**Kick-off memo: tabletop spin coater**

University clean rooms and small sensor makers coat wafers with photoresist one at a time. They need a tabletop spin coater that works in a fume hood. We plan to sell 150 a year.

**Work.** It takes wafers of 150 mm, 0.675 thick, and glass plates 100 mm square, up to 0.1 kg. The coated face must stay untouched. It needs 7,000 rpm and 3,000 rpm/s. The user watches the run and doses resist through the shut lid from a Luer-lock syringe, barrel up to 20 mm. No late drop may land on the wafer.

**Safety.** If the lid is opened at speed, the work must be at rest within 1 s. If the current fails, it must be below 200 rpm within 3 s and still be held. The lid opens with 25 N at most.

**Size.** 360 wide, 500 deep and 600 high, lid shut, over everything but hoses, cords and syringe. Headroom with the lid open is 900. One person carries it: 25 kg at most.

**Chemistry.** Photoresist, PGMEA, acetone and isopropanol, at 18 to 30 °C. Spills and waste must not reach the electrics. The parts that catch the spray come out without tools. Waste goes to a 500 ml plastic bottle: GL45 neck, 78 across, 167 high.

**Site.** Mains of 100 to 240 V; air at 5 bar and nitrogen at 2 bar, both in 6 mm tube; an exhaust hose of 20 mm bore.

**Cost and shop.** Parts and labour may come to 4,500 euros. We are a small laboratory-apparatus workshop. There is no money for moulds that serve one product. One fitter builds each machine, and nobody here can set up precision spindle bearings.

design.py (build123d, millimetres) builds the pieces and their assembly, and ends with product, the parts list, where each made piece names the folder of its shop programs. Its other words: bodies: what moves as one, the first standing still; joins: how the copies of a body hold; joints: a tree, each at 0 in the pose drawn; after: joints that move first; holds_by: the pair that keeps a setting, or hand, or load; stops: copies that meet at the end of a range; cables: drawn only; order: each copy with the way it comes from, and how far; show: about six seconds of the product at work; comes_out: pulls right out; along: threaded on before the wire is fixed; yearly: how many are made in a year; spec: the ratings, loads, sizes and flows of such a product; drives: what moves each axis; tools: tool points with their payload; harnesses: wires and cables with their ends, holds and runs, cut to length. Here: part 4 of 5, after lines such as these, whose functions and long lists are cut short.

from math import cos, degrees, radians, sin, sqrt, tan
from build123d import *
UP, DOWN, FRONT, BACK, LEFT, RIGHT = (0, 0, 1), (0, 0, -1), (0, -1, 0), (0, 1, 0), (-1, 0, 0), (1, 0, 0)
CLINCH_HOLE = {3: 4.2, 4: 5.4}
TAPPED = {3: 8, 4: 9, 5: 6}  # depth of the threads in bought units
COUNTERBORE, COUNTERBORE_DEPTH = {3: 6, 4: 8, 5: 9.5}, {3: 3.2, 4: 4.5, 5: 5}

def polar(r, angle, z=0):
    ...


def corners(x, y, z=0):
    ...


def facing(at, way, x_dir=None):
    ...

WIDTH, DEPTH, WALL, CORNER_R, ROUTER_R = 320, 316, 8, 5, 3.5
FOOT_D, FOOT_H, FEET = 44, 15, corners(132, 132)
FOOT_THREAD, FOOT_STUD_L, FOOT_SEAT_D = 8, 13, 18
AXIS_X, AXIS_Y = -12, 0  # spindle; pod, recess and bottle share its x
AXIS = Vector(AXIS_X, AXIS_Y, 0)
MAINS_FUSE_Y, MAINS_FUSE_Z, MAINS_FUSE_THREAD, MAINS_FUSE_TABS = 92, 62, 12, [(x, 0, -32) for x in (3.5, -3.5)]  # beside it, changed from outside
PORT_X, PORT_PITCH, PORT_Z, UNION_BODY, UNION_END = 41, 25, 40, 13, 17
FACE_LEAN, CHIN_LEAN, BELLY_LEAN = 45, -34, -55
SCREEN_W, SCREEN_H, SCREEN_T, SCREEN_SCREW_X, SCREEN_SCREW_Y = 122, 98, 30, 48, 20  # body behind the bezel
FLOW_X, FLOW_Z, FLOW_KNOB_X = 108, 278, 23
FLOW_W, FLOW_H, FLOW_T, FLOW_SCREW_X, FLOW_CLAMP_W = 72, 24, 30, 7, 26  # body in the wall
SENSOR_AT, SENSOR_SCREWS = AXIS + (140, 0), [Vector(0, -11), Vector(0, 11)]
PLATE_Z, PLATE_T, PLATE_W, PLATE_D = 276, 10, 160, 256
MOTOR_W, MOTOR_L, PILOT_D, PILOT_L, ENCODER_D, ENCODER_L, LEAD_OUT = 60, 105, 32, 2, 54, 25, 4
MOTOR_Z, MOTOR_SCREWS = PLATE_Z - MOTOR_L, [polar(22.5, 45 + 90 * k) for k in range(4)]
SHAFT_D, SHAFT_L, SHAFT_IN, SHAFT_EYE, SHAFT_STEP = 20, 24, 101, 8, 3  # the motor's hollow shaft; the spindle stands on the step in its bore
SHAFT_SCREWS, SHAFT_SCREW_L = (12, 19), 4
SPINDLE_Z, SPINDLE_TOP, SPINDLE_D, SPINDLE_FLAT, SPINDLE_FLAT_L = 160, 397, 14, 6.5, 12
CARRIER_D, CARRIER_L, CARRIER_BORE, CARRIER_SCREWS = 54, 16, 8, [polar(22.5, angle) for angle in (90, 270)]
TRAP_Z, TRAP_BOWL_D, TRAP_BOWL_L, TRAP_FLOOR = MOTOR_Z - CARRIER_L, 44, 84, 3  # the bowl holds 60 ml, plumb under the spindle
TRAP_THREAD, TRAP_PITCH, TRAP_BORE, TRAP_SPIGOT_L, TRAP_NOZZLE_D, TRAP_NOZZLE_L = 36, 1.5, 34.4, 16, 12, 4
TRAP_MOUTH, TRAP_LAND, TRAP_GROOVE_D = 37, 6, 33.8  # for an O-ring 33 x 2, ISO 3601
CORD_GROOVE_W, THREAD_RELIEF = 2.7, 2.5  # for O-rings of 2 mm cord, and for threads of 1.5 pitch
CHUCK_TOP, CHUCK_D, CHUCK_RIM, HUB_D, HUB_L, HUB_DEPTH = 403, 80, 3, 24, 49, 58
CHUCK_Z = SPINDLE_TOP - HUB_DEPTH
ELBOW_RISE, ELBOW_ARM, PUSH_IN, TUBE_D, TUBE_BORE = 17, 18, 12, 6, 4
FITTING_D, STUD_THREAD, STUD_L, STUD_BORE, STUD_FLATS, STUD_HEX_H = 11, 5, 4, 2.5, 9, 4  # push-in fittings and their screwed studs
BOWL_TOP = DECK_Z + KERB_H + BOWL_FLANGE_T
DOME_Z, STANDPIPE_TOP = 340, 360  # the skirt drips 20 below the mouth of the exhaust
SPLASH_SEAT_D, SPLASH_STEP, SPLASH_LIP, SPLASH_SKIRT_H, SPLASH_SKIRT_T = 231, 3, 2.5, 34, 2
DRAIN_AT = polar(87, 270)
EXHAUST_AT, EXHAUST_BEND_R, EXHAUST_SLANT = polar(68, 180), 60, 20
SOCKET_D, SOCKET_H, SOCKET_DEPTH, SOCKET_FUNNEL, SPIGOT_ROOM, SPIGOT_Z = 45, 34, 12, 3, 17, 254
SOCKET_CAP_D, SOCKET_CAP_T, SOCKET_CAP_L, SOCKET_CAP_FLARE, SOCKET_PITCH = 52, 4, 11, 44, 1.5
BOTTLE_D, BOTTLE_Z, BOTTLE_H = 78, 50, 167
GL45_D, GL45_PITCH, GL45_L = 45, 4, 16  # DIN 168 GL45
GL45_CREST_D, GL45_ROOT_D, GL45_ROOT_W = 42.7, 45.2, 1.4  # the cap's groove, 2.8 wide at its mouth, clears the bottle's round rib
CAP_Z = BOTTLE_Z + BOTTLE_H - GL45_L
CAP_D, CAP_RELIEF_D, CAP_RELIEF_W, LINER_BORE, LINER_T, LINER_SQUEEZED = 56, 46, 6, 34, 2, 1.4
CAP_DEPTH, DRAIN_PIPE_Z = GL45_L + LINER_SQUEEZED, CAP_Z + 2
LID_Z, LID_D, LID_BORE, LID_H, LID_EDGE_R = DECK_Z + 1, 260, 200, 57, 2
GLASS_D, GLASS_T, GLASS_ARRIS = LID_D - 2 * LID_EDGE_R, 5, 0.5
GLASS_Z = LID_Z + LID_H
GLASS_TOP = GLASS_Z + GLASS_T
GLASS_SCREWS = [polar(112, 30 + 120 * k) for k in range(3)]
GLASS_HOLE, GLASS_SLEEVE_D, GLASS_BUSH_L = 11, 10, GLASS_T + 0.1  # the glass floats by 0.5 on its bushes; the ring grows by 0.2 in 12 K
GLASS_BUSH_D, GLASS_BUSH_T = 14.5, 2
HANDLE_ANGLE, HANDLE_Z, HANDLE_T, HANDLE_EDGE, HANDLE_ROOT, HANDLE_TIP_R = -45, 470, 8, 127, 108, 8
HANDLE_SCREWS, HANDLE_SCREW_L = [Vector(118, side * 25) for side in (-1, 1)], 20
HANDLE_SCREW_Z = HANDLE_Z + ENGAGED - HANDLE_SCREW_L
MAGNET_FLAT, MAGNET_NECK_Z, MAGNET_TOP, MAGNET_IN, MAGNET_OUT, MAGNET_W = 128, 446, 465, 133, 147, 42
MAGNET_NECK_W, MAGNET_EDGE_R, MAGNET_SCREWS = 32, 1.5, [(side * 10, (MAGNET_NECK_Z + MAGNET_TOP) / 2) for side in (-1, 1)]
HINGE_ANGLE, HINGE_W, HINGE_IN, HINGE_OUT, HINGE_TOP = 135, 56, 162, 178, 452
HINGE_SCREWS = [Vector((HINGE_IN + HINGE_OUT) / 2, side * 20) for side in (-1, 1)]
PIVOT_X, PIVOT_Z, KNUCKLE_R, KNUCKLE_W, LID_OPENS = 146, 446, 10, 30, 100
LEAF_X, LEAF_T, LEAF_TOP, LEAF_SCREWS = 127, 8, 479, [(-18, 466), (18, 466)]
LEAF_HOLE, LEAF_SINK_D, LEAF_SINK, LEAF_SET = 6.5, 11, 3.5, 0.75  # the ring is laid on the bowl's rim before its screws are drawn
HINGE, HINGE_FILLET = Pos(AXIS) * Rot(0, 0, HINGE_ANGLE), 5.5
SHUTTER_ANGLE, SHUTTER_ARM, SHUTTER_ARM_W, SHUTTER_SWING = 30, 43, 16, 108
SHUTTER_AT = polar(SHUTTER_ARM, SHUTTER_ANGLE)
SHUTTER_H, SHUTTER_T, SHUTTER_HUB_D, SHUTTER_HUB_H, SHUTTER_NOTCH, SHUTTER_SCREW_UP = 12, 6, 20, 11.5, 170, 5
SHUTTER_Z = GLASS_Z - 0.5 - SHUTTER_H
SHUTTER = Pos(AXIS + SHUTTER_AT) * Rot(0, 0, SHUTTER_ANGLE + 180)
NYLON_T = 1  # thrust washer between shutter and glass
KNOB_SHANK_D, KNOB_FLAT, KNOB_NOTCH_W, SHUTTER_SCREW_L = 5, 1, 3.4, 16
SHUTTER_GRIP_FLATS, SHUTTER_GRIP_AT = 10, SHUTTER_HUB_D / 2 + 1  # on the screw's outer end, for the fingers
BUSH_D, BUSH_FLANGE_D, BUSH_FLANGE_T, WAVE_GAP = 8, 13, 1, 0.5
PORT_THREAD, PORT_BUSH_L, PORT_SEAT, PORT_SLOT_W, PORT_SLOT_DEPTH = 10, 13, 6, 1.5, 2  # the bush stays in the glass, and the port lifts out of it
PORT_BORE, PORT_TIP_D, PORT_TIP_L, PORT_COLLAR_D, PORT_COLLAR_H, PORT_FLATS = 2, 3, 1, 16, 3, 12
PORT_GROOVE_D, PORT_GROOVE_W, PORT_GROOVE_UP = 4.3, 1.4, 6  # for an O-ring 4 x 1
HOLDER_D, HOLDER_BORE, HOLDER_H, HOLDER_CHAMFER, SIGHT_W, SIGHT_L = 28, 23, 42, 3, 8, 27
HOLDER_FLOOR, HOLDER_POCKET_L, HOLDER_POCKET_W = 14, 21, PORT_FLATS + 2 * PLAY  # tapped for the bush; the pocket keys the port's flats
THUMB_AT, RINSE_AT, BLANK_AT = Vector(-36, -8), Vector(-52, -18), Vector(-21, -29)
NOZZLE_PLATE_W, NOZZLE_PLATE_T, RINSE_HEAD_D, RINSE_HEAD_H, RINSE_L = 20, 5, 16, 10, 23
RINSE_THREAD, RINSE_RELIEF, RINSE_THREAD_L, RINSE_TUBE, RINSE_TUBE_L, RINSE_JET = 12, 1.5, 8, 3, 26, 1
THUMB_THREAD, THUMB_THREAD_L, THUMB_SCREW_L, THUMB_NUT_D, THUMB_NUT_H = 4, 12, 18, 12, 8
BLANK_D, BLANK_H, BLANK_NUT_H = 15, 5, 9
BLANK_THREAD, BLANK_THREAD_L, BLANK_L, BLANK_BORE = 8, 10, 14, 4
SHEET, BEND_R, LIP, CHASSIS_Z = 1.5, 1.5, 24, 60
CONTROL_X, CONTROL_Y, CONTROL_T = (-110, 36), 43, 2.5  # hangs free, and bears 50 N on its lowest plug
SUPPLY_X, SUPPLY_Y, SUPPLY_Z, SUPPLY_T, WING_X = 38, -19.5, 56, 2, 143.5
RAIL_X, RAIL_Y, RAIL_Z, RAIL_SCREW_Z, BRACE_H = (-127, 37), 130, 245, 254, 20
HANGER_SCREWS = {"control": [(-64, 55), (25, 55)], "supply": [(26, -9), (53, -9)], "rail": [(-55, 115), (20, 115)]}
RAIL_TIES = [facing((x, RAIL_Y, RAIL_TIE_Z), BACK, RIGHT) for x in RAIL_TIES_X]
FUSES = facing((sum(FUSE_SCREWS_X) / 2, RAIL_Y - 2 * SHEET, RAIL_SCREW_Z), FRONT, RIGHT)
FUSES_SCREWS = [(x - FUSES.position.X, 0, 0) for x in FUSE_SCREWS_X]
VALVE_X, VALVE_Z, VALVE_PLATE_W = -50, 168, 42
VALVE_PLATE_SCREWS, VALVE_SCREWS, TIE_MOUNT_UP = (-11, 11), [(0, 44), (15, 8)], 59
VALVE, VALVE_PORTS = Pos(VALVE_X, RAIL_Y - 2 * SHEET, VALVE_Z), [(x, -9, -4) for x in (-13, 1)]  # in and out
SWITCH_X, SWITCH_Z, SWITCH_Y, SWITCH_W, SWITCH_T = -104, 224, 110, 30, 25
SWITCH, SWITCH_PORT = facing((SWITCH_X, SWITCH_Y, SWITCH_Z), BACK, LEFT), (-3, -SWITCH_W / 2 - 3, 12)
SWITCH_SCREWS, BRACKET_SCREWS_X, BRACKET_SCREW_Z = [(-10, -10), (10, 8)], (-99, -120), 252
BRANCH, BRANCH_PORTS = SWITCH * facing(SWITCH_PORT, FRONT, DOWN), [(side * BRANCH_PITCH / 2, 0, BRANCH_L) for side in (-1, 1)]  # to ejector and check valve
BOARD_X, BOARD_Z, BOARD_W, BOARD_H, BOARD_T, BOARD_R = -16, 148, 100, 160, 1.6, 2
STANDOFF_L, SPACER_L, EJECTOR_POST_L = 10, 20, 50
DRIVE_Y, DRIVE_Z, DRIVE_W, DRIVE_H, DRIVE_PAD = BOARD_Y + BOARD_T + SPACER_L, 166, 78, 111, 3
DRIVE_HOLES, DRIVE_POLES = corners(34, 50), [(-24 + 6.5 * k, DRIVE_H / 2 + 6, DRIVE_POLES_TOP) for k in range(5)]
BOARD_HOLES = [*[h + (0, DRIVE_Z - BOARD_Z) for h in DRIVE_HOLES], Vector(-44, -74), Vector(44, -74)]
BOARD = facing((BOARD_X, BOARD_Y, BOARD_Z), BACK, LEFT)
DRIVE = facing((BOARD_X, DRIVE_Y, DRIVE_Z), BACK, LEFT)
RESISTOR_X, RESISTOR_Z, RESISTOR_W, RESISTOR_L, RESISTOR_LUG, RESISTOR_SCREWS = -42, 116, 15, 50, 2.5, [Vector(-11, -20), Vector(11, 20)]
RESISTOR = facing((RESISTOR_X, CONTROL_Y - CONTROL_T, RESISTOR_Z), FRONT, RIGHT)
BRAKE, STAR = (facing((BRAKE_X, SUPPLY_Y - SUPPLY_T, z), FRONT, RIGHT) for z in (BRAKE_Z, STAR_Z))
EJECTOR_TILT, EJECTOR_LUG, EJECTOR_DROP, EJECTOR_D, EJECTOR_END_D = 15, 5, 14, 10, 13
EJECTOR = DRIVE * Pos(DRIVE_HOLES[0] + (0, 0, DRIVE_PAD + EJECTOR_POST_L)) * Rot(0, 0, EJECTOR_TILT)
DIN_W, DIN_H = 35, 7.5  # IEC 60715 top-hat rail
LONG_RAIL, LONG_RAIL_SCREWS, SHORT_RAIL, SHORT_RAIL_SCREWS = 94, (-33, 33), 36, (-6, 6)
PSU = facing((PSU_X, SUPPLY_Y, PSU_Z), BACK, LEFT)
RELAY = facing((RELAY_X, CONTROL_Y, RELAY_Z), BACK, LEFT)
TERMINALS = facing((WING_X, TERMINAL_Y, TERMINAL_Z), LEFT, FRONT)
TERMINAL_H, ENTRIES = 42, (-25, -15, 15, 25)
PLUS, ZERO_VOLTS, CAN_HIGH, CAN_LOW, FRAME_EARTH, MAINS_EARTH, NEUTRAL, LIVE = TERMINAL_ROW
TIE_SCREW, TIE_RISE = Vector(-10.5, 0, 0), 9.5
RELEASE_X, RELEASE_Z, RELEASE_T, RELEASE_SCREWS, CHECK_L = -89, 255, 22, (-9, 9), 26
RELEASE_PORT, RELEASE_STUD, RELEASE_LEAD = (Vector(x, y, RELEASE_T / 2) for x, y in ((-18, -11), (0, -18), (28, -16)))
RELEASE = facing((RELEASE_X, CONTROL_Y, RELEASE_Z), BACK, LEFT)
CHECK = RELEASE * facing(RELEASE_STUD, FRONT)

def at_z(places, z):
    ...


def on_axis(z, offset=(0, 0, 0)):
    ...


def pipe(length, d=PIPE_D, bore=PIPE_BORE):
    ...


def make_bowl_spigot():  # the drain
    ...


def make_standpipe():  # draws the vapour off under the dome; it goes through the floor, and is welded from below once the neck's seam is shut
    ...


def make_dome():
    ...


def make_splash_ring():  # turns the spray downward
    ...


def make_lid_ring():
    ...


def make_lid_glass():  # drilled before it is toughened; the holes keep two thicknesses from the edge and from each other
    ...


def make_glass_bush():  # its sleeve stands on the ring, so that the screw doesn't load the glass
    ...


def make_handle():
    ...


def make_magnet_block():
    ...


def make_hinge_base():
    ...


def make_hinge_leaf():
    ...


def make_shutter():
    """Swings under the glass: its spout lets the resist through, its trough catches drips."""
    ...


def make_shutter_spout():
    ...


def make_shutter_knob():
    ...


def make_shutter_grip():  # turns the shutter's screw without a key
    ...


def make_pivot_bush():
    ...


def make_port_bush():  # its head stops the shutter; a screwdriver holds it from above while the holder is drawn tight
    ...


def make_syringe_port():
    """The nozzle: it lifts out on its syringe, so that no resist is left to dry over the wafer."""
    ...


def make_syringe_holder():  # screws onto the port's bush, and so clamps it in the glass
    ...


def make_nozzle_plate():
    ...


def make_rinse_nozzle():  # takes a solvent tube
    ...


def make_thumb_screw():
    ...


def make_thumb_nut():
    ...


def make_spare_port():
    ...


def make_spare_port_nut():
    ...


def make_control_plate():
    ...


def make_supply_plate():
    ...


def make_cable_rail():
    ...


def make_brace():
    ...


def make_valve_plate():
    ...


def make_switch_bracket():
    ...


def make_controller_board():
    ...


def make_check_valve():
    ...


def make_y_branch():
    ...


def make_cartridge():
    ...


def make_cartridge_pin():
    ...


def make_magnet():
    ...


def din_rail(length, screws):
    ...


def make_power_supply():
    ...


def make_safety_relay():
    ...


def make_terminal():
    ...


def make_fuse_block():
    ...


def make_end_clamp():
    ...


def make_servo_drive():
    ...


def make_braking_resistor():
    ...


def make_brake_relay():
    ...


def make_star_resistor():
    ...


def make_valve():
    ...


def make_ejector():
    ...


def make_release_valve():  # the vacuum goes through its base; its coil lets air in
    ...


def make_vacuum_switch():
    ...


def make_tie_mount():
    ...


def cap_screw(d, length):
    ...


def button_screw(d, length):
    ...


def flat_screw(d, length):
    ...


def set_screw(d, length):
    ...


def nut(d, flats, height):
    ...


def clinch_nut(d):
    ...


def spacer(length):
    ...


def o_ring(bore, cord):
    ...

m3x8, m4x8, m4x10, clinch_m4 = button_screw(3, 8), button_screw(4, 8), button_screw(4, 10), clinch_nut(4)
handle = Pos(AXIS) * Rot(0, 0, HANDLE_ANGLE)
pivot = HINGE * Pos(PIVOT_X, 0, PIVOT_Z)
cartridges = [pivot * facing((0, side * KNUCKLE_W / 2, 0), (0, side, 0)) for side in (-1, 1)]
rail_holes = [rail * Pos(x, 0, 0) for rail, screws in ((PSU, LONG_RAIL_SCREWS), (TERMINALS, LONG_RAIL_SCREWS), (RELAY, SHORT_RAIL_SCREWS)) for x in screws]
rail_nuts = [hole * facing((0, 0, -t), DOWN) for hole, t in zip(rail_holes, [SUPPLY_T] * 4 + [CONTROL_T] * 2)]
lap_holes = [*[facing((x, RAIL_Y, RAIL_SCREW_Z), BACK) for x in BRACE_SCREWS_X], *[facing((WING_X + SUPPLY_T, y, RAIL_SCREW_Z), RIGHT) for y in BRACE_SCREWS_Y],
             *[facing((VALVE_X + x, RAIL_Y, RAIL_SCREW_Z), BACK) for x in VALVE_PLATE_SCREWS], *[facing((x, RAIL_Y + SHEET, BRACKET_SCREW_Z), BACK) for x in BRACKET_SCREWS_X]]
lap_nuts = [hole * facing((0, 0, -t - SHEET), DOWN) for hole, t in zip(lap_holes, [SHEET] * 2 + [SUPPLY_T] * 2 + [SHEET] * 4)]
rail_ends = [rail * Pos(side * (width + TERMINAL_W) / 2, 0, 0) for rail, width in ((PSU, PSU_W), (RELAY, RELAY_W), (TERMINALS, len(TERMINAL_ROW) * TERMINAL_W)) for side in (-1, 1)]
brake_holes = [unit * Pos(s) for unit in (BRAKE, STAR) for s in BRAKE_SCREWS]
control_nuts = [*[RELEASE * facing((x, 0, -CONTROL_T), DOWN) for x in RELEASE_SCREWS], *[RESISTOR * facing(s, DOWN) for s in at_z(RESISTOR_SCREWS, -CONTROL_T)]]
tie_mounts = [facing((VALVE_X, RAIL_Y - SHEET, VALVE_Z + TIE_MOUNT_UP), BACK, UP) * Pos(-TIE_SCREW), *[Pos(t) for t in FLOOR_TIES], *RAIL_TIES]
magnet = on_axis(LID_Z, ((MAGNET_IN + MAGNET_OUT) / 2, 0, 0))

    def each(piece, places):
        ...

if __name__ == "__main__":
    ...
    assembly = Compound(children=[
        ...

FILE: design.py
        on_axis(SPIGOT_Z, DRAIN_AT) * make_bowl_spigot(),  # Bowl spigot-1
        on_axis(SPIGOT_Z, EXHAUST_AT) * make_standpipe(),  # Standpipe-1
        on_axis(DOME_Z) * make_dome(),  # Dome-1
        on_axis(BOWL_TOP - SPLASH_STEP) * make_splash_ring(),  # Splash ring-1
        on_axis(LID_Z) * make_lid_ring(),  # Lid ring-1
        on_axis(GLASS_Z) * make_lid_glass(),  # Lid glass-1
        *each(make_glass_bush(), [on_axis(GLASS_Z + GLASS_BUSH_L, s) for s in GLASS_SCREWS]),  # Glass bush
        *each(flat_screw(5, 20), [on_axis(GLASS_Z + GLASS_BUSH_L + GLASS_BUSH_T, s) for s in GLASS_SCREWS]),  # Glass screw
        handle * Pos(0, 0, HANDLE_Z) * make_handle(),  # Handle-1
        *each(cap_screw(4, HANDLE_SCREW_L), [handle * facing(s, DOWN) for s in at_z(HANDLE_SCREWS, HANDLE_SCREW_Z)]),  # Handle screw
        magnet * make_magnet_block(),  # Magnet block-1
        magnet * make_magnet(),  # Magnet-1
        *each(flat_screw(3, 16), [magnet * facing(s, DOWN) for s in SENSOR_SCREWS]),  # Magnet screw
        *each(cap_screw(4, 25), [facing(AXIS + (MAGNET_OUT - COUNTERBORE_DEPTH[4], y, z), RIGHT) for y, z in MAGNET_SCREWS]),  # Block screw
        pivot * make_hinge_base(),  # Hinge base-1
        pivot * make_hinge_leaf(),  # Hinge leaf-1
        *each(make_cartridge(), cartridges),  # Friction cartridge
        *each(make_cartridge_pin(), cartridges),  # Cartridge pin
        *each(cap_screw(5, 25), [HINGE * Pos(s) for s in at_z(HINGE_SCREWS, HINGE_TOP - COUNTERBORE_DEPTH[5])]),  # Hinge screw
        *each(button_screw(5, 20), [HINGE * facing((LEAF_X + LEAF_T - LEAF_SINK, y, z), RIGHT) for y, z in LEAF_SCREWS]),  # Leaf screw
        SHUTTER * Pos(0, 0, SHUTTER_Z) * make_shutter(),  # Shutter-1
        SHUTTER * Pos(SHUTTER_ARM, 0, SHUTTER_Z) * make_shutter_spout(),  # Shutter spout-1
        SHUTTER * Pos(0, 0, SHUTTER_Z) * Rot(0, 0, SHUTTER_NOTCH) * make_shutter_knob(),  # Shutter knob-1
        SHUTTER * Rot(0, 0, SHUTTER_NOTCH) * facing((KNOB_FLAT + SHUTTER_SCREW_L, 0, SHUTTER_Z + SHUTTER_SCREW_UP), RIGHT) * set_screw(3, SHUTTER_SCREW_L),  # Shutter screw-1
        SHUTTER * Rot(0, 0, SHUTTER_NOTCH) * facing((SHUTTER_GRIP_AT, 0, SHUTTER_Z + SHUTTER_SCREW_UP), RIGHT) * make_shutter_grip(),  # Shutter grip-1
        on_axis(GLASS_TOP, SHUTTER_AT) * make_pivot_bush(),  # Pivot bush-1
        on_axis(GLASS_Z - NYLON_T, SHUTTER_AT) * pipe(NYLON_T, 10, 5.3),  # Nylon washer-1
        on_axis(GLASS_TOP + BUSH_FLANGE_T, SHUTTER_AT) * pipe(0.7, 10, 5.3),  # Shutter spring-1
        on_axis(GLASS_Z) * make_port_bush(),  # Port bush-1
        on_axis(GLASS_Z) * make_syringe_port(),  # Syringe port-1
        on_axis(GLASS_Z + PORT_GROOVE_UP) * o_ring(4, 1),  # Port O-ring-1
        on_axis(GLASS_TOP) * make_syringe_holder(),  # Syringe holder-1
        on_axis(GLASS_TOP, THUMB_AT) * make_nozzle_plate(),  # Nozzle plate-1
        on_axis(GLASS_TOP + NOZZLE_PLATE_T, RINSE_AT) * make_rinse_nozzle(),  # Rinse nozzle-1
        on_axis(GLASS_TOP + NOZZLE_PLATE_T, THUMB_AT) * make_thumb_screw(),  # Thumb screw-1
        on_axis(GLASS_Z, THUMB_AT) * Rot(180, 0, 0) * make_thumb_nut(),  # Thumb nut-1
        on_axis(GLASS_TOP, BLANK_AT) * make_spare_port(),  # Spare port-1
        on_axis(GLASS_Z, BLANK_AT) * Rot(180, 0, 0) * make_spare_port_nut(),  # Spare port nut-1
        on_axis(GLASS_TOP + BLANK_H, BLANK_AT) * m4x8,  # Blanking screw-1
        Pos(0, 0, PLATE_Z) * make_control_plate(),  # Control plate-1
        Pos(0, 0, PLATE_Z) * make_supply_plate(),  # Supply plate-1
        Pos(0, 0, PLATE_Z) * make_cable_rail(),  # Cable rail-1
        Pos(0, 0, PLATE_Z) * make_brace(),  # Brace-1
        *each(m4x10, [facing((x, y, PLATE_Z - t), DOWN) for pair, t in zip(HANGER_SCREWS.values(), (CONTROL_T, SUPPLY_T, SHEET)) for x, y in pair]),  # Hanger screw
        *each(m4x8, lap_holes),  # Lap screw
        *each(m4x8, [hole * Pos(0, 0, 1) for hole in rail_holes]),  # Rail screw
        *each(clinch_m4, [*lap_nuts, *rail_nuts]),  # Clinch nut M4
        *each(din_rail(LONG_RAIL, LONG_RAIL_SCREWS), [PSU, TERMINALS]),  # Long rail
        RELAY * din_rail(SHORT_RAIL, SHORT_RAIL_SCREWS),  # Short rail-1
        PSU * make_power_supply(),  # Power supply-1
        RELAY * make_safety_relay(),  # Safety relay-1
        *each(make_terminal(), [ZERO_VOLTS, CAN_HIGH, CAN_LOW, NEUTRAL, PLUS]),  # Terminal
        *each(make_terminal(), [FRAME_EARTH, MAINS_EARTH]),  # Earth terminal
        LIVE * make_terminal(),  # Live terminal-1
        FUSES * make_fuse_block(),  # Fuse block-1
        *each(m3x8, [FUSES * facing(s, DOWN) for s in at_z(FUSES_SCREWS, -SHEET)]),  # Fuse block screw
        *each(make_end_clamp(), rail_ends),  # End clamp
        *each(set_screw(3, 16), [clamp * Pos(0, 0, 17) for clamp in rail_ends]),  # End clamp screw
        *each(pipe(STANDOFF_L, CLINCH_HOLE[3], 3), [BOARD * Pos(h) for h in at_z(BOARD_HOLES, -STANDOFF_L)]),  # Standoff
        BOARD * make_controller_board(),  # Controller board-1
        *each(m3x8, [BOARD * Pos(h) for h in at_z(BOARD_HOLES[4:], BOARD_T)]),  # Board screw
        *each(spacer(SPACER_L), [BOARD * Pos(h) for h in at_z(BOARD_HOLES[:4], BOARD_T)]),  # Drive spacer
        DRIVE * make_servo_drive(),  # Servo drive-1
        *each(m3x8, [DRIVE * Pos(h) for h in at_z(DRIVE_HOLES[1:], DRIVE_PAD)]),  # Drive screw
        DRIVE * Pos(DRIVE_HOLES[0] + (0, 0, DRIVE_PAD)) * spacer(EJECTOR_POST_L),  # Ejector spacer-1
        EJECTOR * make_ejector(),  # Ejector-1
        EJECTOR * Pos(0, 0, EJECTOR_LUG) * button_screw(3, 10),  # Ejector screw-1
        Pos(VALVE_X, RAIL_Y - SHEET, VALVE_Z) * make_valve_plate(),  # Valve plate-1
        VALVE * make_valve(),  # Valve-1
        *each(m3x8, [facing((VALVE_X + x, RAIL_Y - SHEET, VALVE_Z + z), BACK) for x, z in VALVE_SCREWS]),  # Valve screw
        *each(make_tie_mount(), tie_mounts),  # Tie mount
        *each(m3x8, [mount * Pos(TIE_SCREW + (0, 0, 2)) for mount in tie_mounts]),  # Tie screw
        *each(nut(3, 5.5, 2.4), [mount * facing(TIE_SCREW + (0, 0, -SHEET), DOWN) for mount in (tie_mounts[0], *RAIL_TIES)]),  # Tie nut
        Pos(SWITCH_X, SWITCH_Y, SWITCH_Z) * make_switch_bracket(),  # Switch bracket-1
        SWITCH * make_vacuum_switch(),  # Vacuum switch-1
        BRANCH * make_y_branch(),  # Y branch-1
        *each(m3x8, [facing((SWITCH_X + x, SWITCH_Y - SHEET, SWITCH_Z + z), FRONT) for x, z in SWITCH_SCREWS]),  # Switch screw
        RELEASE * make_release_valve(),  # Release valve-1
        *each(cap_screw(3, 30), [RELEASE * Pos(x, 0, RELEASE_T) for x in RELEASE_SCREWS]),  # Release valve screw
        CHECK * make_check_valve(),  # Check valve-1
        RESISTOR * make_braking_resistor(),  # Braking resistor-1
        *each(m3x8, [RESISTOR * Pos(s) for s in at_z(RESISTOR_SCREWS, RESISTOR_LUG)]),  # Resistor screw
        BRAKE * make_brake_relay(),  # Brake relay-1
        STAR * make_star_resistor(),  # Star resistor-1
        *each(button_screw(3, 6), [hole * Pos(0, 0, RESISTOR_LUG) for hole in brake_holes]),  # Brake screw
        *each(clinch_nut(3), [*control_nuts, *[hole * facing((0, 0, -SUPPLY_T), DOWN) for hole in brake_holes]]),  # Clinch nut M3
    ])


def copies(name, *numbers):
    """copies("Post", 4) are Post-1 to Post-4; copies("Post", 2, 3) are Post-2 and Post-3."""
    first, last = (1, *numbers)[-2:]
    return [f"{name}-{k}" for k in range(first, last + 1)]


def made(material, finish, *names, **more):
    return {name: {"folder": name.lower().replace(" ", "_"), "material": material, "finish": finish, **more} for name in names}


def bought(what, finish, *names, **more):
    return {name: {"bought": what, "finish": finish, **more} for name in names}


def thread(male, d, pitch, start, length, way=UP):
    return {"male": male, "d": d, "pitch": pitch, "from": list(Vector(start)), "to": list(Vector(start) + Vector(way) * length)}


def joined(how, first, *others):
    return [[other, first, how] for other in others]


def put(what, way=None, travel=30, **more):
    return {"put": [what] if isinstance(what, str) else what, **({"from": list(way), "travel": travel} if way else {}), **more}


def group(name, *steps):
    return {"group": name, "steps": list(steps)}


def end(copy, place, at, out, by="fitting", **more):
    """A hose's or wire's end, from a point and a way in the unit's own coordinates."""
    mouth = (place * Pos(at)).position
    return {"on": copy, "by": by, "at": mouth, "out": (place * Pos(Vector(at) + out)).position - mouth, **more}


def poles(copy, place, mouths, by="ferrule", out=UP):
    """An end with a wire at each of several mouths, numbered from 1."""
    middle = sum(map(Vector, mouths), Vector()) / len(mouths)
    return end(copy, place, middle, out, by, pins={str(k): (place * Pos(m)).position for k, m in enumerate(mouths, 1)})


def entry(copy, place, number):
    return end(copy, place, (0, ENTRIES[number], TERMINAL_H), UP, "ferrule")


def hose(name, colour, after, start, length, *way_and_finish):
    *way, finish = way_and_finish
    return {"name": name, "after": after, "ends": {"a": start, "b": finish}, "runs": [["a", length, *way, "b"]],
            "cables": [{"kind": f"{colour} PU hose 6x4", "d": TUBE_D, "from": "a", "to": "b"}]}


def wires(start, finish, size, *nets):
    """Pin to like pin; a net is its name, colour and amps."""
    return [[net, f"{start}.{k}", f"{finish}.{k}", f"{size} {colour}", amps] for k, (net, colour, amps) in enumerate(nets, 1)]


def cable(start, finish, kind, d, *nets):
    return {"kind": kind, "d": d, "from": start, "to": finish, "cores": [[net, str(k), str(k), colour, amps] for k, (net, colour, amps) in enumerate(nets, 1)]}


def plug(kind, at, out, other, **more):
    """One half of an inline pair. Behind a gland, the housing goes on once the crimped contacts are through."""
    return {"by": kind, "at": at, "out": out, "row": UP, "mates": f"{other}.plug", "after": "Deck screw-1", **more}


def socket(reference):
    return {"board": "Controller board-1", "ref": reference}


WHITE, STEEL, BLACK, GREY = "#dfe3f3 plastic", "stainless steel", "black plastic", "#c4c8c8 plastic"
CLINCH_GRADE = "hardened stainless steel"  # clinch parts for stainless sheet: harder than the 304 that they displace
SCREEN_OUT = Vector(0, -cos(radians(FACE_LEAN)), sin(radians(FACE_LEAN)))
HINGE_OUTWARD, HINGE_AXIS = polar(1, HINGE_ANGLE), polar(1, HINGE_ANGLE + 90)
MOTOR = "hollow-shaft brushless servo motor with encoder and preloaded bearings, 60 mm frame, bore 14 H7, 24 V 170 W, 8000 rpm"
FLOW_SWITCH = "digital flow switch with needle valve and panel bezel, 0.2 to 10 l/min, 24 V 1 W"
LID_CONTACTS = [("S11", "brown", 0.02), ("S12", "white", 0.02), ("S21", "blue", 0.02), ("S22", "black", 0.02)]
CAN_BUS = [("0V", "green", 0.05), ("CANH", "white", 0.05), ("CANL", "brown", 0.05)]
CARTRIDGE = "torque hinge cartridge 12 x 13, knurled, 1.3 N m"
UNION = "push-in bulkhead union for 6 mm tube, M14 x 1"
PHASES = [("U", "red", 9), ("V", "white", 9), ("W", "black", 9)]

product = {
    "name": "Tabletop spin coater for 150 mm wafers",
    "yearly": 150,
    "pieces": {
        **made("PP", WHITE, "Floor", "Front panel", "Rear panel", "Left panel", "Right panel", "Recess side", "Recess back", "Recess roof", "Corner block",
               "Pod cheek", "Pod face", "Pod chin", "Pod belly", "Hatch", "Rear window", "Drain pipe", "Socket ring", "Exhaust outlet",
               "Bowl wall", "Bowl floor", "Bowl neck", "Bowl spigot", "Standpipe", "Dome", "Splash ring", "Lid ring"),
        **made("PP", WHITE, "Bottle cap", threads=[thread(False, GL45_ROOT_D, GL45_PITCH, (0, 0, 0), CAP_DEPTH - CAP_RELIEF_W)]),
        **made("PP", WHITE, "Pipe socket", threads=[thread(True, SOCKET_D, SOCKET_PITCH, (0, 0, SOCKET_H), SOCKET_CAP_L + THREAD_RELIEF, DOWN)]),
        **made("PP", WHITE, "Socket cap", threads=[thread(False, SOCKET_D, SOCKET_PITCH, (0, 0, -SOCKET_CAP_L), SOCKET_CAP_L - THREAD_RELIEF)]),
        **made("PP", WHITE, "Trap bowl", threads=[thread(False, TRAP_THREAD, TRAP_PITCH, (0, 0, -TRAP_SPIGOT_L - THREAD_RELIEF), TRAP_SPIGOT_L + THREAD_RELIEF - TRAP_LAND - 1)]),
        **made("PET", "clear", "Slot cover"),
        **made("PET", "#3f66a8 plastic", "Screen foil"),
        **made("PET", "white plastic", "Deck label"),
        **made("stainless steel 304", STEEL, "Deck", "Kerb", "Well wall", "Well floor", "Post", "Handle", "Screen clamp", "Flow clamp",
               "Control plate", "Supply plate", "Cable rail", "Brace", "Valve plate", "Switch bracket"),
        **made("stainless steel 316", STEEL, "Shutter knob", "Shutter grip"),
        **made("stainless steel 420", STEEL, "Spindle"),
        **made("aluminium 6061-T6", "aluminium", "Motor plate"),
        **made("aluminium 6061-T6", "aluminium", "Seal carrier",
               threads=[thread(True, TRAP_THREAD, TRAP_PITCH, (0, 0, -CARRIER_L - TRAP_SPIGOT_L), TRAP_SPIGOT_L - TRAP_LAND - THREAD_RELIEF)]),
        **made("aluminium 6061-T6", "black anodised", "Hinge base", "Hinge leaf"),
        **made("acetal (POM)", "white plastic", "Chuck", "Centring gauge", "Drip collar", "Glass bush"),
        **made("acetal (POM)", BLACK, "Magnet block"),
        **made("foam", "black foam", "Neck seal", "Socket seal", "Screen gasket"),
        **made("foam", "white foam", "Cap liner", "Slot gasket", "Deck gasket"),
        **made("PP", "white plastic", "Shutter", "Shutter spout"),
        **made("PTFE", "white plastic", "Pivot bush"),
        **made("PEEK", BLACK, "Syringe port"),
        **made("PEEK", BLACK, "Port bush", threads=[thread(True, PORT_THREAD, 1, (0, 0, PORT_BUSH_L), PORT_BUSH_L - GLASS_T + 1, DOWN)]),
        **made("PP", WHITE, "Syringe holder", threads=[thread(False, PORT_THREAD, 1, (0, 0, 0), HOLDER_FLOOR - PORT_COLLAR_H)]),
        **made("PP", WHITE, "Nozzle plate", threads=[thread(False, RINSE_THREAD, 1, RINSE_AT - THUMB_AT, NOZZLE_PLATE_T)]),
        **made("PTFE", "white plastic", "Rinse nozzle", threads=[thread(True, RINSE_THREAD, 1, (0, 0, -RINSE_THREAD_L), RINSE_THREAD_L - RINSE_RELIEF)]),
        **made("stainless steel 316", STEEL, "Thumb screw", threads=[thread(True, THUMB_THREAD, 0.7, (0, 0, -THUMB_SCREW_L), THUMB_THREAD_L)]),
        **made("PP", "white plastic", "Thumb nut", threads=[thread(False, THUMB_THREAD, 0.7, (0, 0, 0), THUMB_NUT_H)]),
        **made("PP", "white plastic", "Spare port",
               threads=[thread(True, BLANK_THREAD, 1, (0, 0, -BLANK_L), BLANK_THREAD_L), thread(False, BLANK_BORE, 0.7, (0, 0, BLANK_H), BLANK_H + BLANK_L, DOWN)]),
        **made("PP", "white plastic", "Spare port nut", threads=[thread(False, BLANK_THREAD, 1, (0, 0, 0), BLANK_NUT_H)]),
        **made("FR4", "green plastic", "Controller board"),
        **bought("toughened safety glass to EN 12150, disc 256 x 5, drilled and arrised", "clear", "Lid glass", material="glass", grams=635),
        **bought("levelling foot 44 x 15, M8 x 13", "black rubber", "Foot", grams=45, threads=[thread(True, FOOT_THREAD, 1.25, (0, 0, FOOT_H), FOOT_STUD_L)]),
        **bought("wide-neck bottle 500 ml, GL45", "frosted clear", "Bottle", material="HDPE", grams=55, threads=[thread(True, GL45_D, GL45_PITCH, (0, 0, BOTTLE_H), GL45_L + 2, DOWN)]),
        **bought("touch panel 4.7 inch, 24 V 3 W", "white plastic", "Touch panel", grams=340,
                 threads=[thread(False, 4, 0.7, s, TAPPED[4]) for s in corners(SCREEN_SCREW_X, SCREEN_SCREW_Y, -SCREEN_T)]),
        **bought(FLOW_SWITCH, BLACK, "Flow switch", grams=80, threads=[thread(False, 3, 0.5, (x, 0, -FLOW_T), TAPPED[3]) for x in (-FLOW_SCREW_X, FLOW_SCREW_X)]),
        **bought(FLOW_SWITCH, GREY, "Flow bezel", grams=8),
        **bought(FLOW_SWITCH, "chrome", "Flow knob", grams=7),
        **bought("snap-in rocker switch, two poles, 250 V 10 A, 22 x 30", BLACK, "Mains switch", material="PA6", grams=14),
        **bought("GLAND M16", GREY, "Mains gland"),
        **bought("GLAND M12", GREY, "Data gland"),
        **bought(UNION, BLACK, "Bulkhead union", grams=14, threads=[thread(True, 14, 1, (0, 0, -UNION_BODY), 2 * UNION_BODY)]),
        **bought(UNION, "#2f6fd8 plastic", "Release ring", grams=0.3),
        **bought("lock nut M14 x 1, 17 across flats, nickel-plated brass", "nickel", "Union nut", grams=3, threads=[thread(False, 14, 1, (0, 0, 0), 4)]),
        **bought("coded magnetic guard sensor, two contacts, on within 8 mm, off beyond 12, 24 V", "#b03028 plastic", "Lid sensor", grams=25),
        **bought(MOTOR, "black paint", "Motor", grams=1250,
                 threads=[*[thread(False, 4, 0.7, s, TAPPED[4], DOWN) for s in MOTOR_SCREWS], *[thread(False, 3, 0.5, s, TAPPED[3]) for s in at_z(CARRIER_SCREWS, -MOTOR_L)]]),
        **bought(MOTOR, "steel", "Motor shaft", grams=155, threads=[thread(False, 4, 0.7, (SPINDLE_D / 2, 0, up), (SHAFT_D - SPINDLE_D) / 2, RIGHT) for up in SHAFT_SCREWS]),
        **bought("rotary lip seal 6 x 16 x 5, carbon-filled PTFE in a stainless case", BLACK, "Lip seal", material="PTFE", grams=1.5, flexible=True),
        **bought("ORING 9x1.5", "black rubber", "Chuck O-ring", material="rubber FFKM"),
        **bought("ORING 4x1", "black rubber", "Port O-ring", material="rubber EPDM"),
        **bought("ORING 20x2", "black rubber", "Socket O-ring", material="rubber EPDM"),
        **bought("ORING 33x2", "black rubber", "Trap O-ring", material="rubber EPDM"),
        **bought("push-in swivel elbow for 6 mm tube, M5", GREY, "Elbow", grams=6, threads=[thread(True, STUD_THREAD, 0.8, (0, 0, 0), STUD_L, DOWN)]),
        **bought("vacuum check valve, opens at 1 kPa, M5 to push-in 6 mm", GREY, "Check valve", grams=8, threads=[thread(True, STUD_THREAD, 0.8, (0, 0, 0), STUD_L, DOWN)]),
        **bought("push-in swivel Y branch for 6 mm tube, M5", BLACK, "Y branch", grams=9, threads=[thread(True, STUD_THREAD, 0.8, (0, 0, 0), STUD_L, DOWN)]),
        **bought(CARTRIDGE, "steel", "Friction cartridge", grams=9),
        **bought(CARTRIDGE, "steel", "Cartridge pin", grams=5),
        **bought("coded magnet for the guard sensor, flat, 34 x 10 x 6", BLACK, "Magnet", grams=6),
        **bought("top-hat rail 35 x 7.5, 94 long", "zinc steel", "Long rail", grams=32),
        **bought("top-hat rail 35 x 7.5, 36 long", "zinc steel", "Short rail", grams=12),
        **bought("rail power supply 100-240 V to 24 V 20 A, with mains filter", "#27304d paint", "Power supply", grams=1200),
        **bought("safety relay for magnetic sensors, one contact at once and two delayed by 1.5 s, 24 V 2 W", GREY, "Safety relay", material="PA6", grams=140),
        **bought("rail terminal block 4 mm2, four entries", "#3550b5 plastic", "Terminal", material="PA6", grams=14),
        **bought("rail terminal block 4 mm2, four entries, grey", GREY, "Live terminal", material="PA6", grams=14),
        **bought("rail earth terminal block 4 mm2, four entries", "#9cb82c plastic", "Earth terminal", material="PA6", grams=20),
        **bought("shock-safe panel fuse holder M12 x 1 with fuse 5 x 20, T 4 A 250 V", BLACK, "Mains fuse", material="PA6", grams=7,
                 threads=[thread(True, MAINS_FUSE_THREAD, 1, (0, 0, 0), 12, DOWN)]),
        **bought("two-way blade fuse block with common feed, fuses 10 A and 2 A, for 24 V", BLACK, "Fuse block", material="PA6", grams=24,
                 threads=[thread(False, 3, 0.5, s, TAPPED[3]) for s in FUSES_SCREWS]),
        **bought("rail end clamp 6 wide", GREY, "End clamp", material="PA6", grams=6, threads=[thread(False, 3, 0.5, (0, 0, DIN_H), 14.5)]),
        **bought("servo drive with heat sink, brake chopper, brake output and two-channel safe torque off, 24 V 10 A, 25 A peak, CAN", "aluminium", "Servo drive", grams=340),
        **bought("aluminium-cased resistor 1.5 ohm 50 W, with thermal fuse and leads", "gold anodised", "Braking resistor", grams=32),
        **bought("flange power relay, three changeover contacts 16 A, tabs 4.8, coil 24 V 1.3 W", GREY, "Brake relay", material="PA6", grams=90),

        **bought("aluminium-cased three-phase resistor, 3 x 0.47 ohm in star, for pulses of 300 J, with leads", "aluminium", "Star resistor", grams=65),
        **bought("solenoid valve 3/2, push-in ports 6 mm, 24 V 1 W", BLACK, "Valve", grams=70, threads=[thread(False, 3, 0.5, (x, 0, z), TAPPED[3], FRONT) for x, z in VALVE_SCREWS]),
        **bought("vacuum ejector, nozzle 0.5, -88 kPa, push-in ports 6 mm", "white plastic", "Ejector", grams=12),
        **bought("solenoid vent valve 2/2, shut without current, on a through base, push-in 6 mm and M5, 24 V 1 W", BLACK, "Release valve", grams=60,
                 threads=[thread(False, STUD_THREAD, 0.8, RELEASE_STUD, TAPPED[STUD_THREAD], BACK)]),
        **bought("digital vacuum switch 30 x 30, 0 to -101 kPa, 24 V 1 W", GREY, "Vacuum switch", grams=45,
                 threads=[thread(False, 5, 0.8, SWITCH_PORT, TAPPED[5], BACK), *[thread(False, 3, 0.5, (-x, y, 0), TAPPED[3]) for x, y in SWITCH_SCREWS]]),
        **bought("screw-on cable tie mount", "white plastic", "Tie mount", material="PA6", grams=1),
        **{name: {"bought": f"hexagon spacer M3 x {length}, male and female", "finish": "nickel", "grams": length / 5,
                  "threads": [thread(True, 3, 0.5, (0, 0, 0), 8, DOWN), thread(False, 3, 0.5, (0, 0, length), 8, DOWN)]}
           for name, length in (("Drive spacer", SPACER_L), ("Ejector spacer", EJECTOR_POST_L))},
        **bought("INSERT M8x8", "brass", "Insert M8"),
        **bought("INSERT M5x10", "brass", "Insert M5"),
        **bought("INSERT M4x6", "brass", "Insert M4"),
        **bought("CLINCH M4", STEEL, "Clinch nut M4", material=CLINCH_GRADE),
        **bought("CLINCH M3", STEEL, "Clinch nut M3", material=CLINCH_GRADE),
        **bought("STANDOFF M3x10", STEEL, "Standoff", material=CLINCH_GRADE),
        # the screws of shaft, motor, seal carrier, posts, hangers and panel clamps and the well's nuts are set with medium thread locker, which also seals those of the hinge in the deck; the deck's own screws get PTFE tape under their heads
        **bought("ISO4762 M3x12", STEEL, "Sensor screw"),
        **bought("ISO4762 M3x20", STEEL, "Carrier screw"),
        **bought("ISO4762 M3x30", STEEL, "Release valve screw"),
        **bought("ISO4762 M4x8", STEEL, "Cover screw"),
        **bought("ISO4762 M4x12", STEEL, "Window screw"),
        **bought("ISO4762 M4x20", STEEL, "Handle screw"),
        **bought("ISO4762 M4x25", "blackened steel", "Block screw"),
        **bought("ISO4762 M5x25", STEEL, "Hinge screw"),
        **bought("ISO7380 M3x6", STEEL, "Brake screw"),
        **bought("ISO7380 M3x8", "blackened steel", "Fuse block screw"),
        **bought("ISO7380 M3x8", STEEL, "Flow screw", "Board screw", "Drive screw", "Valve screw", "Tie screw", "Switch screw", "Resistor screw"),
        **bought("ISO7380 M3x10", STEEL, "Ejector screw"),
        **bought("ISO7380 M4x6", STEEL, "Earth screw"),
        **bought("ISO7380 M4x8", STEEL, "Blanking screw", "Lap screw", "Rail screw"),
        **bought("ISO7380 M4x10", STEEL, "Screen screw", "Hanger screw", "Hatch screw"),
        **bought("ISO7380 M5x20", STEEL, "Leaf screw"),
        **bought("ISO10642 M3x12", STEEL, "Collar screw"),
        **bought("ISO10642 M3x16", STEEL, "Magnet screw"),
        **bought("ISO10642 M4x16", STEEL, "Motor screw"),
        **bought("ISO10642 M5x20", STEEL, "Deck screw", "Post screw", "Glass screw"),
        **bought("ISO4026 M3x16", STEEL, "End clamp screw", "Shutter screw"),
        **bought("ISO4026 M4x4", STEEL, "Shaft screw"),
        **bought("ISO4026 M4x16", STEEL, "Post stud"),
        **bought("ISO2338 2x20", STEEL, "Drive pin"),
        **bought("ISO4032 M3", STEEL, "Tie nut"),
        **bought("ISO4032 M4", STEEL, "Earth nut", "Well nut"),
        **bought("STUD M4x10", STEEL, "Earth stud", material=CLINCH_GRADE),
        **bought("STUD M4x16", STEEL, "Well stud", material=CLINCH_GRADE),
        **bought("toothed lock washer DIN 6797 J 4.3", STEEL, "Earth washer", material="stainless spring steel 301", grams=0.2),
        **bought("ISO7089 M4", STEEL, "Cover washer", "Well washer"),
        **bought("NYLON M5", "white plastic", "Nylon washer"),
        **bought("wave spring 5.3 x 10 x 0.2, 1.2 high free, 19 N at 0.5", STEEL, "Shutter spring", material="stainless spring steel 301", flexible=True),
    },
    "bodies": {
        "cabinet": ["Floor-1"],
        "spindle": ["Spindle-1", "Motor shaft-1", *copies("Shaft screw", 2), "Drive pin-1", "Chuck O-ring-1"],
        "chuck": ["Chuck-1"],
        "lid": ["Lid ring-1", "Lid glass-1", *copies("Glass bush", 3), *copies("Glass screw", 3), "Handle-1", *copies("Handle screw", 2), "Magnet block-1", "Magnet-1",
                *copies("Magnet screw", 2), *copies("Block screw", 2), "Hinge leaf-1", *copies("Cartridge pin", 2), *copies("Leaf screw", 2), "Pivot bush-1", "Shutter spring-1", "Port bush-1",
                "Syringe holder-1", "Nozzle plate-1", "Rinse nozzle-1", "Thumb screw-1", "Thumb nut-1", "Spare port-1", "Spare port nut-1", "Blanking screw-1", "Nylon washer-1"],
        "shutter": ["Shutter-1", "Shutter spout-1", "Shutter knob-1", "Shutter screw-1", "Shutter grip-1"],
        "port": ["Syringe port-1", "Port O-ring-1"],
        "bottle": ["Bottle-1"],
        "trap bowl": ["Trap bowl-1"],
        "purge knob": ["Flow knob-1"],
    },
    "joins": [
        # hot-gas welds in PP
        *joined("weld", "Floor-1", "Front panel-1", "Rear panel-1", "Left panel-1", "Right panel-1", *copies("Recess side", 2), "Recess back-1"),
        *joined("weld", "Front panel-1", "Left panel-1", "Right panel-1", *copies("Recess side", 2), "Recess roof-1", *copies("Corner block", 2), *copies("Pod cheek", 2), "Pod face-1", "Pod belly-1"),
        *joined("weld", "Rear panel-1", "Left panel-1", "Right panel-1", *copies("Corner block", 3, 4), "Exhaust outlet-1"),
        *joined("weld", "Left panel-1", "Corner block-1", "Corner block-3"),
        *joined("weld", "Right panel-1", "Corner block-2", "Corner block-4"),
        *joined("weld", "Recess back-1", *copies("Recess side", 2)),
        *joined("weld", "Recess roof-1", *copies("Recess side", 2), "Recess back-1", "Bottle cap-1", "Drain pipe-1", "Exhaust outlet-1", *copies("Pipe socket", 2)),
        *joined("weld", "Bottle cap-1", "Drain pipe-1"),
        *[join for cheek in copies("Pod cheek", 2) for join in joined("weld", cheek, "Pod face-1", "Pod chin-1", "Pod belly-1")],
        *joined("weld", "Pod chin-1", "Pod face-1", "Pod belly-1"),
        *joined("weld", "Bowl floor-1", "Bowl wall-1", "Bowl neck-1", "Bowl spigot-1", "Standpipe-1"),
        *joined("weld", "Shutter-1", "Shutter spout-1"),
        # laser welds in stainless steel
        *joined("weld", "Deck-1", "Kerb-1", "Well wall-1"),
        *joined("weld", "Well wall-1", "Well floor-1"),
        # the inserts are knurled and pressed in hot, so that the PP flows round them
        *joined("press", "Floor-1", *copies("Insert M8", 4)),
        *joined("press", "Rear panel-1", *copies("Insert M4", 7)),
        *joined("press", "Recess back-1", *copies("Insert M4", 8, 11)),
        *[[*pair, "press"] for pair in zip(copies("Insert M5", 4), copies("Corner block", 4))],
        # clinch parts and press fits
        *joined("press", "Brace-1", *copies("Clinch nut M4", 4)),
        *joined("press", "Valve plate-1", *copies("Clinch nut M4", 5, 6)),
        *joined("press", "Cable rail-1", *copies("Clinch nut M4", 7, 8), "Earth stud-1"),
        *joined("press", "Supply plate-1", *copies("Clinch nut M4", 9, 12), *copies("Clinch nut M3", 5, 8)),
        *joined("press", "Well floor-1", *copies("Well stud", 4)),
        *joined("press", "Control plate-1", *copies("Clinch nut M4", 13, 14), *copies("Clinch nut M3", 4), *copies("Standoff", 6)),
        *joined("press", "Spindle-1", "Drive pin-1"),
        *joined("press", "Seal carrier-1", "Lip seal-1"),
        *joined("press", "Hinge base-1", *copies("Friction cartridge", 2)),
        *joined("press", "Hinge leaf-1", *copies("Cartridge pin", 2)),
        *joined("snap", "Left panel-1", "Mains switch-1"),
        # a unit is hooked over one flange of its rail and tilted on until a sprung latch catches the other
        *joined("snap", "Long rail-1", "Power supply-1", *copies("End clamp", 2)),
        *joined("snap", "Long rail-2", *copies("Terminal", 5), *copies("Earth terminal", 2), "Live terminal-1", *copies("End clamp", 5, 6)),
        *joined("snap", "Short rail-1", "Safety relay-1", *copies("End clamp", 3, 4)),
        *joined("glue", "Shutter screw-1", "Shutter grip-1"),  # with thread locker
        # foils and foam are self-adhesive
        *joined("glue", "Touch panel-1", "Screen foil-1", "Screen gasket-1"),
        *joined("glue", "Deck-1", "Deck label-1", "Slot gasket-1", "Deck gasket-1"),
        *joined("glue", "Motor plate-1", "Neck seal-1"),
        *joined("rests", "Kerb-1", "Bowl wall-1"),
        *joined("rests", "Bowl neck-1", "Dome-1"),
        *joined("rests", "Bowl wall-1", "Splash ring-1"),
        *joined("rests", "Floor-1", "Centring gauge-1"),
    ],
    "joints": [
        {"name": "spin", "type": "hinge", "on": "cabinet", "moves": "spindle", "at": [AXIS_X, AXIS_Y, PLATE_Z], "axis": UP},
        {"name": "chuck", "type": "slide", "on": "spindle", "moves": "chuck", "at": [AXIS_X, AXIS_Y, CHUCK_Z], "axis": UP, "range": [0, HUB_DEPTH + 10], "after": {"lid": LID_OPENS},
         "comes_out": True, "holds_by": "hand"},  # seated, it is held by its O-ring and the vacuum; the hand holds it only once it is pulled off
        {"name": "lid", "type": "hinge", "on": "cabinet", "moves": "lid", "at": AXIS + polar(PIVOT_X, HINGE_ANGLE, PIVOT_Z), "axis": HINGE_AXIS, "range": [0, LID_OPENS],
         "holds_by": ["Friction cartridge-1", "Cartridge pin-1"]},  # both brake it with 2.6 N m, so that its 3.4 N m of weight shut it from 30 degrees; open, it leans on its stop
        {"name": "shutter", "type": "hinge", "on": "lid", "moves": "shutter", "at": AXIS + SHUTTER_AT + (0, 0, GLASS_Z), "axis": DOWN, "range": [0, SHUTTER_SWING],
         "holds_by": ["Shutter spring-1", "Shutter knob-1"]},  # 26 N mm of friction against 5.5 of weight when the lid is open
        {"name": "port", "type": "slide", "on": "lid", "moves": "port", "at": [AXIS_X, AXIS_Y, GLASS_TOP], "axis": UP, "range": [0, HOLDER_H + 10], "comes_out": True,
         "holds_by": ["Port O-ring-1", "Port bush-1"]},
        {"name": "bottle", "type": "screw", "on": "cabinet", "moves": "bottle", "at": AXIS + DRAIN_AT + (0, 0, CAP_Z), "axis": DOWN, "pitch": GL45_PITCH, "range": [0, 1800], "comes_out": True},
        {"name": "trap", "type": "screw", "on": "cabinet", "moves": "trap bowl", "at": [AXIS_X, AXIS_Y, TRAP_Z], "axis": DOWN, "pitch": TRAP_PITCH, "range": [0, 2520], "comes_out": True},
        {"name": "purge", "type": "hinge", "on": "cabinet", "moves": "purge knob", "at": [FLOW_X + FLOW_KNOB_X, -DEPTH / 2, FLOW_Z], "axis": FRONT, "range": [-1440, 1440],
         "holds_by": ["Flow switch-1", "Flow knob-1"]},  # the needle makes 8 turns on a fine thread between stops of its own, and its gland holds it
    ],
    "stops": [
        {"joint": "lid", "at": 0, "between": ["Lid ring-1", "Bowl wall-1"]},
        {"joint": "lid", "at": LID_OPENS, "between": ["Hinge leaf-1", "Hinge base-1"]},
        {"joint": "shutter", "at": 0, "between": ["Shutter-1", "Port bush-1"]},
        {"joint": "shutter", "at": SHUTTER_SWING, "between": ["Shutter-1", "Port bush-1"]},
        {"joint": "chuck", "at": 0, "between": ["Chuck-1", "Spindle-1"]},
        {"joint": "bottle", "at": 0, "between": ["Bottle-1", "Cap liner-1"]},
        {"joint": "trap", "at": 0, "between": ["Trap bowl-1", "Seal carrier-1"]},
        {"joint": "port", "at": 0, "between": ["Syringe port-1", "Syringe holder-1"]},
    ],
    # Rotor, chuck and wafer, 1.5 kg cm2, take 0.063 N m at 4000 rpm/s. The motor takes 8.3 A for its rated torque and 25 A for its peak.
    # With the glass plate they have 2.4 kg cm2 and 84 J at 8000 rpm. The braking resistor takes 486 W at the chopper's 27 V, which allows 0.55 N m: a stop in 0.23 s, or 0.37 s with the plate.
    # The seal rubs at 2.5 m/s with 0.003 N m; its 2.5 W arise 230 below the wafer, and leave by the motor's case. The spindle's first critical speed is 15000 rpm.
    # At -80 kPa the chuck's grooves, 3950 mm2, press the work on with 316 N, so that a friction of 0.2 holds 63 N sideways or 1.6 N m.
    # The centring gauge sets it within 0.5: at top speed the plate then pulls with 35 N, and a wafer, whose flat adds 0.9, with 27 N.
    "drives": [{"joint": "spin", "by": ["Motor-1", "Motor shaft-1"], "rated": 0.2, "peak": 0.6, "speed": 48000, "brake": False}],
    "tools": [{"on": "Chuck-1", "at": [AXIS_X, AXIS_Y, CHUCK_TOP], "payload_kg": 0.1}],  # a 150 mm wafer, or a glass plate 100 square
    "order": [
        put("Floor-1"), put("Recess back-1", UP), put(copies("Recess side", 2), FRONT),
        group("roof", put("Recess roof-1"), put("Drain pipe-1", UP, 40), put("Bottle cap-1", DOWN), put("Exhaust outlet-1", DOWN), put(copies("Pipe socket", 2), UP)),
        put("@roof", UP, 60),
        group("front", put("Pod chin-1"), put("Pod face-1", SCREEN_OUT), put("Pod belly-1", DOWN), put("Pod cheek-1", LEFT), put("Pod cheek-2", RIGHT), put("Front panel-1", BACK)),
        put("@front", FRONT), put("Rear panel-1", BACK, 60), put("Left panel-1", LEFT), put("Right panel-1", RIGHT), put(copies("Corner block", 4), UP, 40),
        put(copies("Insert M8", 4), DOWN), put(copies("Insert M5", 4), UP), put(copies("Insert M4", 7), BACK), put(copies("Insert M4", 8, 11), FRONT, 130), put(copies("Foot", 4), DOWN),
        put(["Mains gland-1", "Data gland-1"], BACK), *[put([f"Bulkhead union-{k}", f"Release ring-{k}"], BACK) for k in (1, 2)], put(copies("Union nut", 2), BACK),
        put(["Mains switch-1", "Mains fuse-1"], LEFT, 40), put(copies("Socket seal", 2), UP, 200),
        *[step for k in (1, 2) for step in (group(f"ring {k}", put(f"Socket ring-{k}"), put(f"Socket O-ring-{k}", UP)), put(f"@ring {k}", UP, 200))], put(copies("Socket cap", 2), UP, 200),
        put(copies("Tie mount", 2, 3), UP, 410), put(copies("Tie screw", 2, 3), UP, 410),
        group("screen", put("Touch panel-1"), put("Screen gasket-1", -SCREEN_OUT, 40), put("Screen foil-1", SCREEN_OUT)), put("@screen", SCREEN_OUT, 60),
        put(copies("Screen clamp", 2), path=[list(SCREEN_OUT * -30), [0, 70, 0], [0, 0, 150]]), put(copies("Screen screw", 4), path=[list(SCREEN_OUT * -12), [0, 70, 0], [0, 0, 150]]),
        put(["Flow switch-1", "Flow bezel-1", "Flow knob-1"], FRONT, 60), put("Flow clamp-1", path=[[0, 40, 0], [0, 0, 180]]), put(copies("Flow screw", 2), path=[[0, 20, 0], [0, 0, 180]]),
        group("spindle", put("Spindle-1"), put("Drive pin-1", BACK), put("Chuck O-ring-1", UP)),
        group("seal", put("Seal carrier-1"), put("Lip seal-1", UP), put("Trap O-ring-1", DOWN), put("Elbow-1", RIGHT)),
        group("motor", put(["Motor-1", "Motor shaft-1"]), put("@spindle", UP, 150), put(copies("Shaft screw", 2), RIGHT),
              put("@seal", DOWN), put(copies("Carrier screw", 2), DOWN, 50)),
        group("control", put("Control plate-1"), put([*copies("Clinch nut M4", 13, 14), *copies("Clinch nut M3", 2), *copies("Standoff", 6)], FRONT), put(copies("Clinch nut M3", 3, 4), BACK),
              put("Short rail-1", BACK), put(copies("Rail screw", 5, 6), BACK), put("Release valve-1", BACK), put(copies("Release valve screw", 2), BACK, 40), put("Check valve-1", DOWN),
              put("Braking resistor-1", FRONT), put(copies("Resistor screw", 2), FRONT)),
        group("supply", put("Supply plate-1"), put(copies("Clinch nut M4", 9, 10), FRONT), put(copies("Clinch nut M4", 11, 12), RIGHT), put(copies("Clinch nut M3", 5, 8), BACK),
              put(["Brake relay-1", "Star resistor-1"], FRONT), put(copies("Brake screw", 4), FRONT),
              put("Long rail-1", BACK), put(copies("Rail screw", 2), BACK), put("Long rail-2", LEFT), put(copies("Rail screw", 3, 4), LEFT)),
        group("brace", put("Brace-1"), put(copies("Clinch nut M4", 2), FRONT), put(copies("Clinch nut M4", 3, 4), LEFT), put("Fuse block-1", FRONT), put(copies("Fuse block screw", 2), BACK)),
        group("valve", put("Valve plate-1"), put(copies("Clinch nut M4", 5, 6), FRONT), put("Tie mount-1", BACK), put("Tie screw-1", BACK), put("Tie nut-1", FRONT),
              put("Valve-1", FRONT), put(copies("Valve screw", 2), BACK)),
        group("switch", put("Switch bracket-1"), put("Vacuum switch-1", BACK, 40), put(copies("Switch screw", 2), FRONT), put("Y branch-1", DOWN)),
        group("rail", put("Cable rail-1"), put([*copies("Clinch nut M4", 7, 8), "Earth stud-1"], FRONT), put("Earth washer-2", BACK), put("Earth nut-1", BACK),
              put(copies("Tie mount", 4, 5), BACK), put(copies("Tie screw", 4, 5), BACK), put(copies("Tie nut", 2, 3), FRONT)),
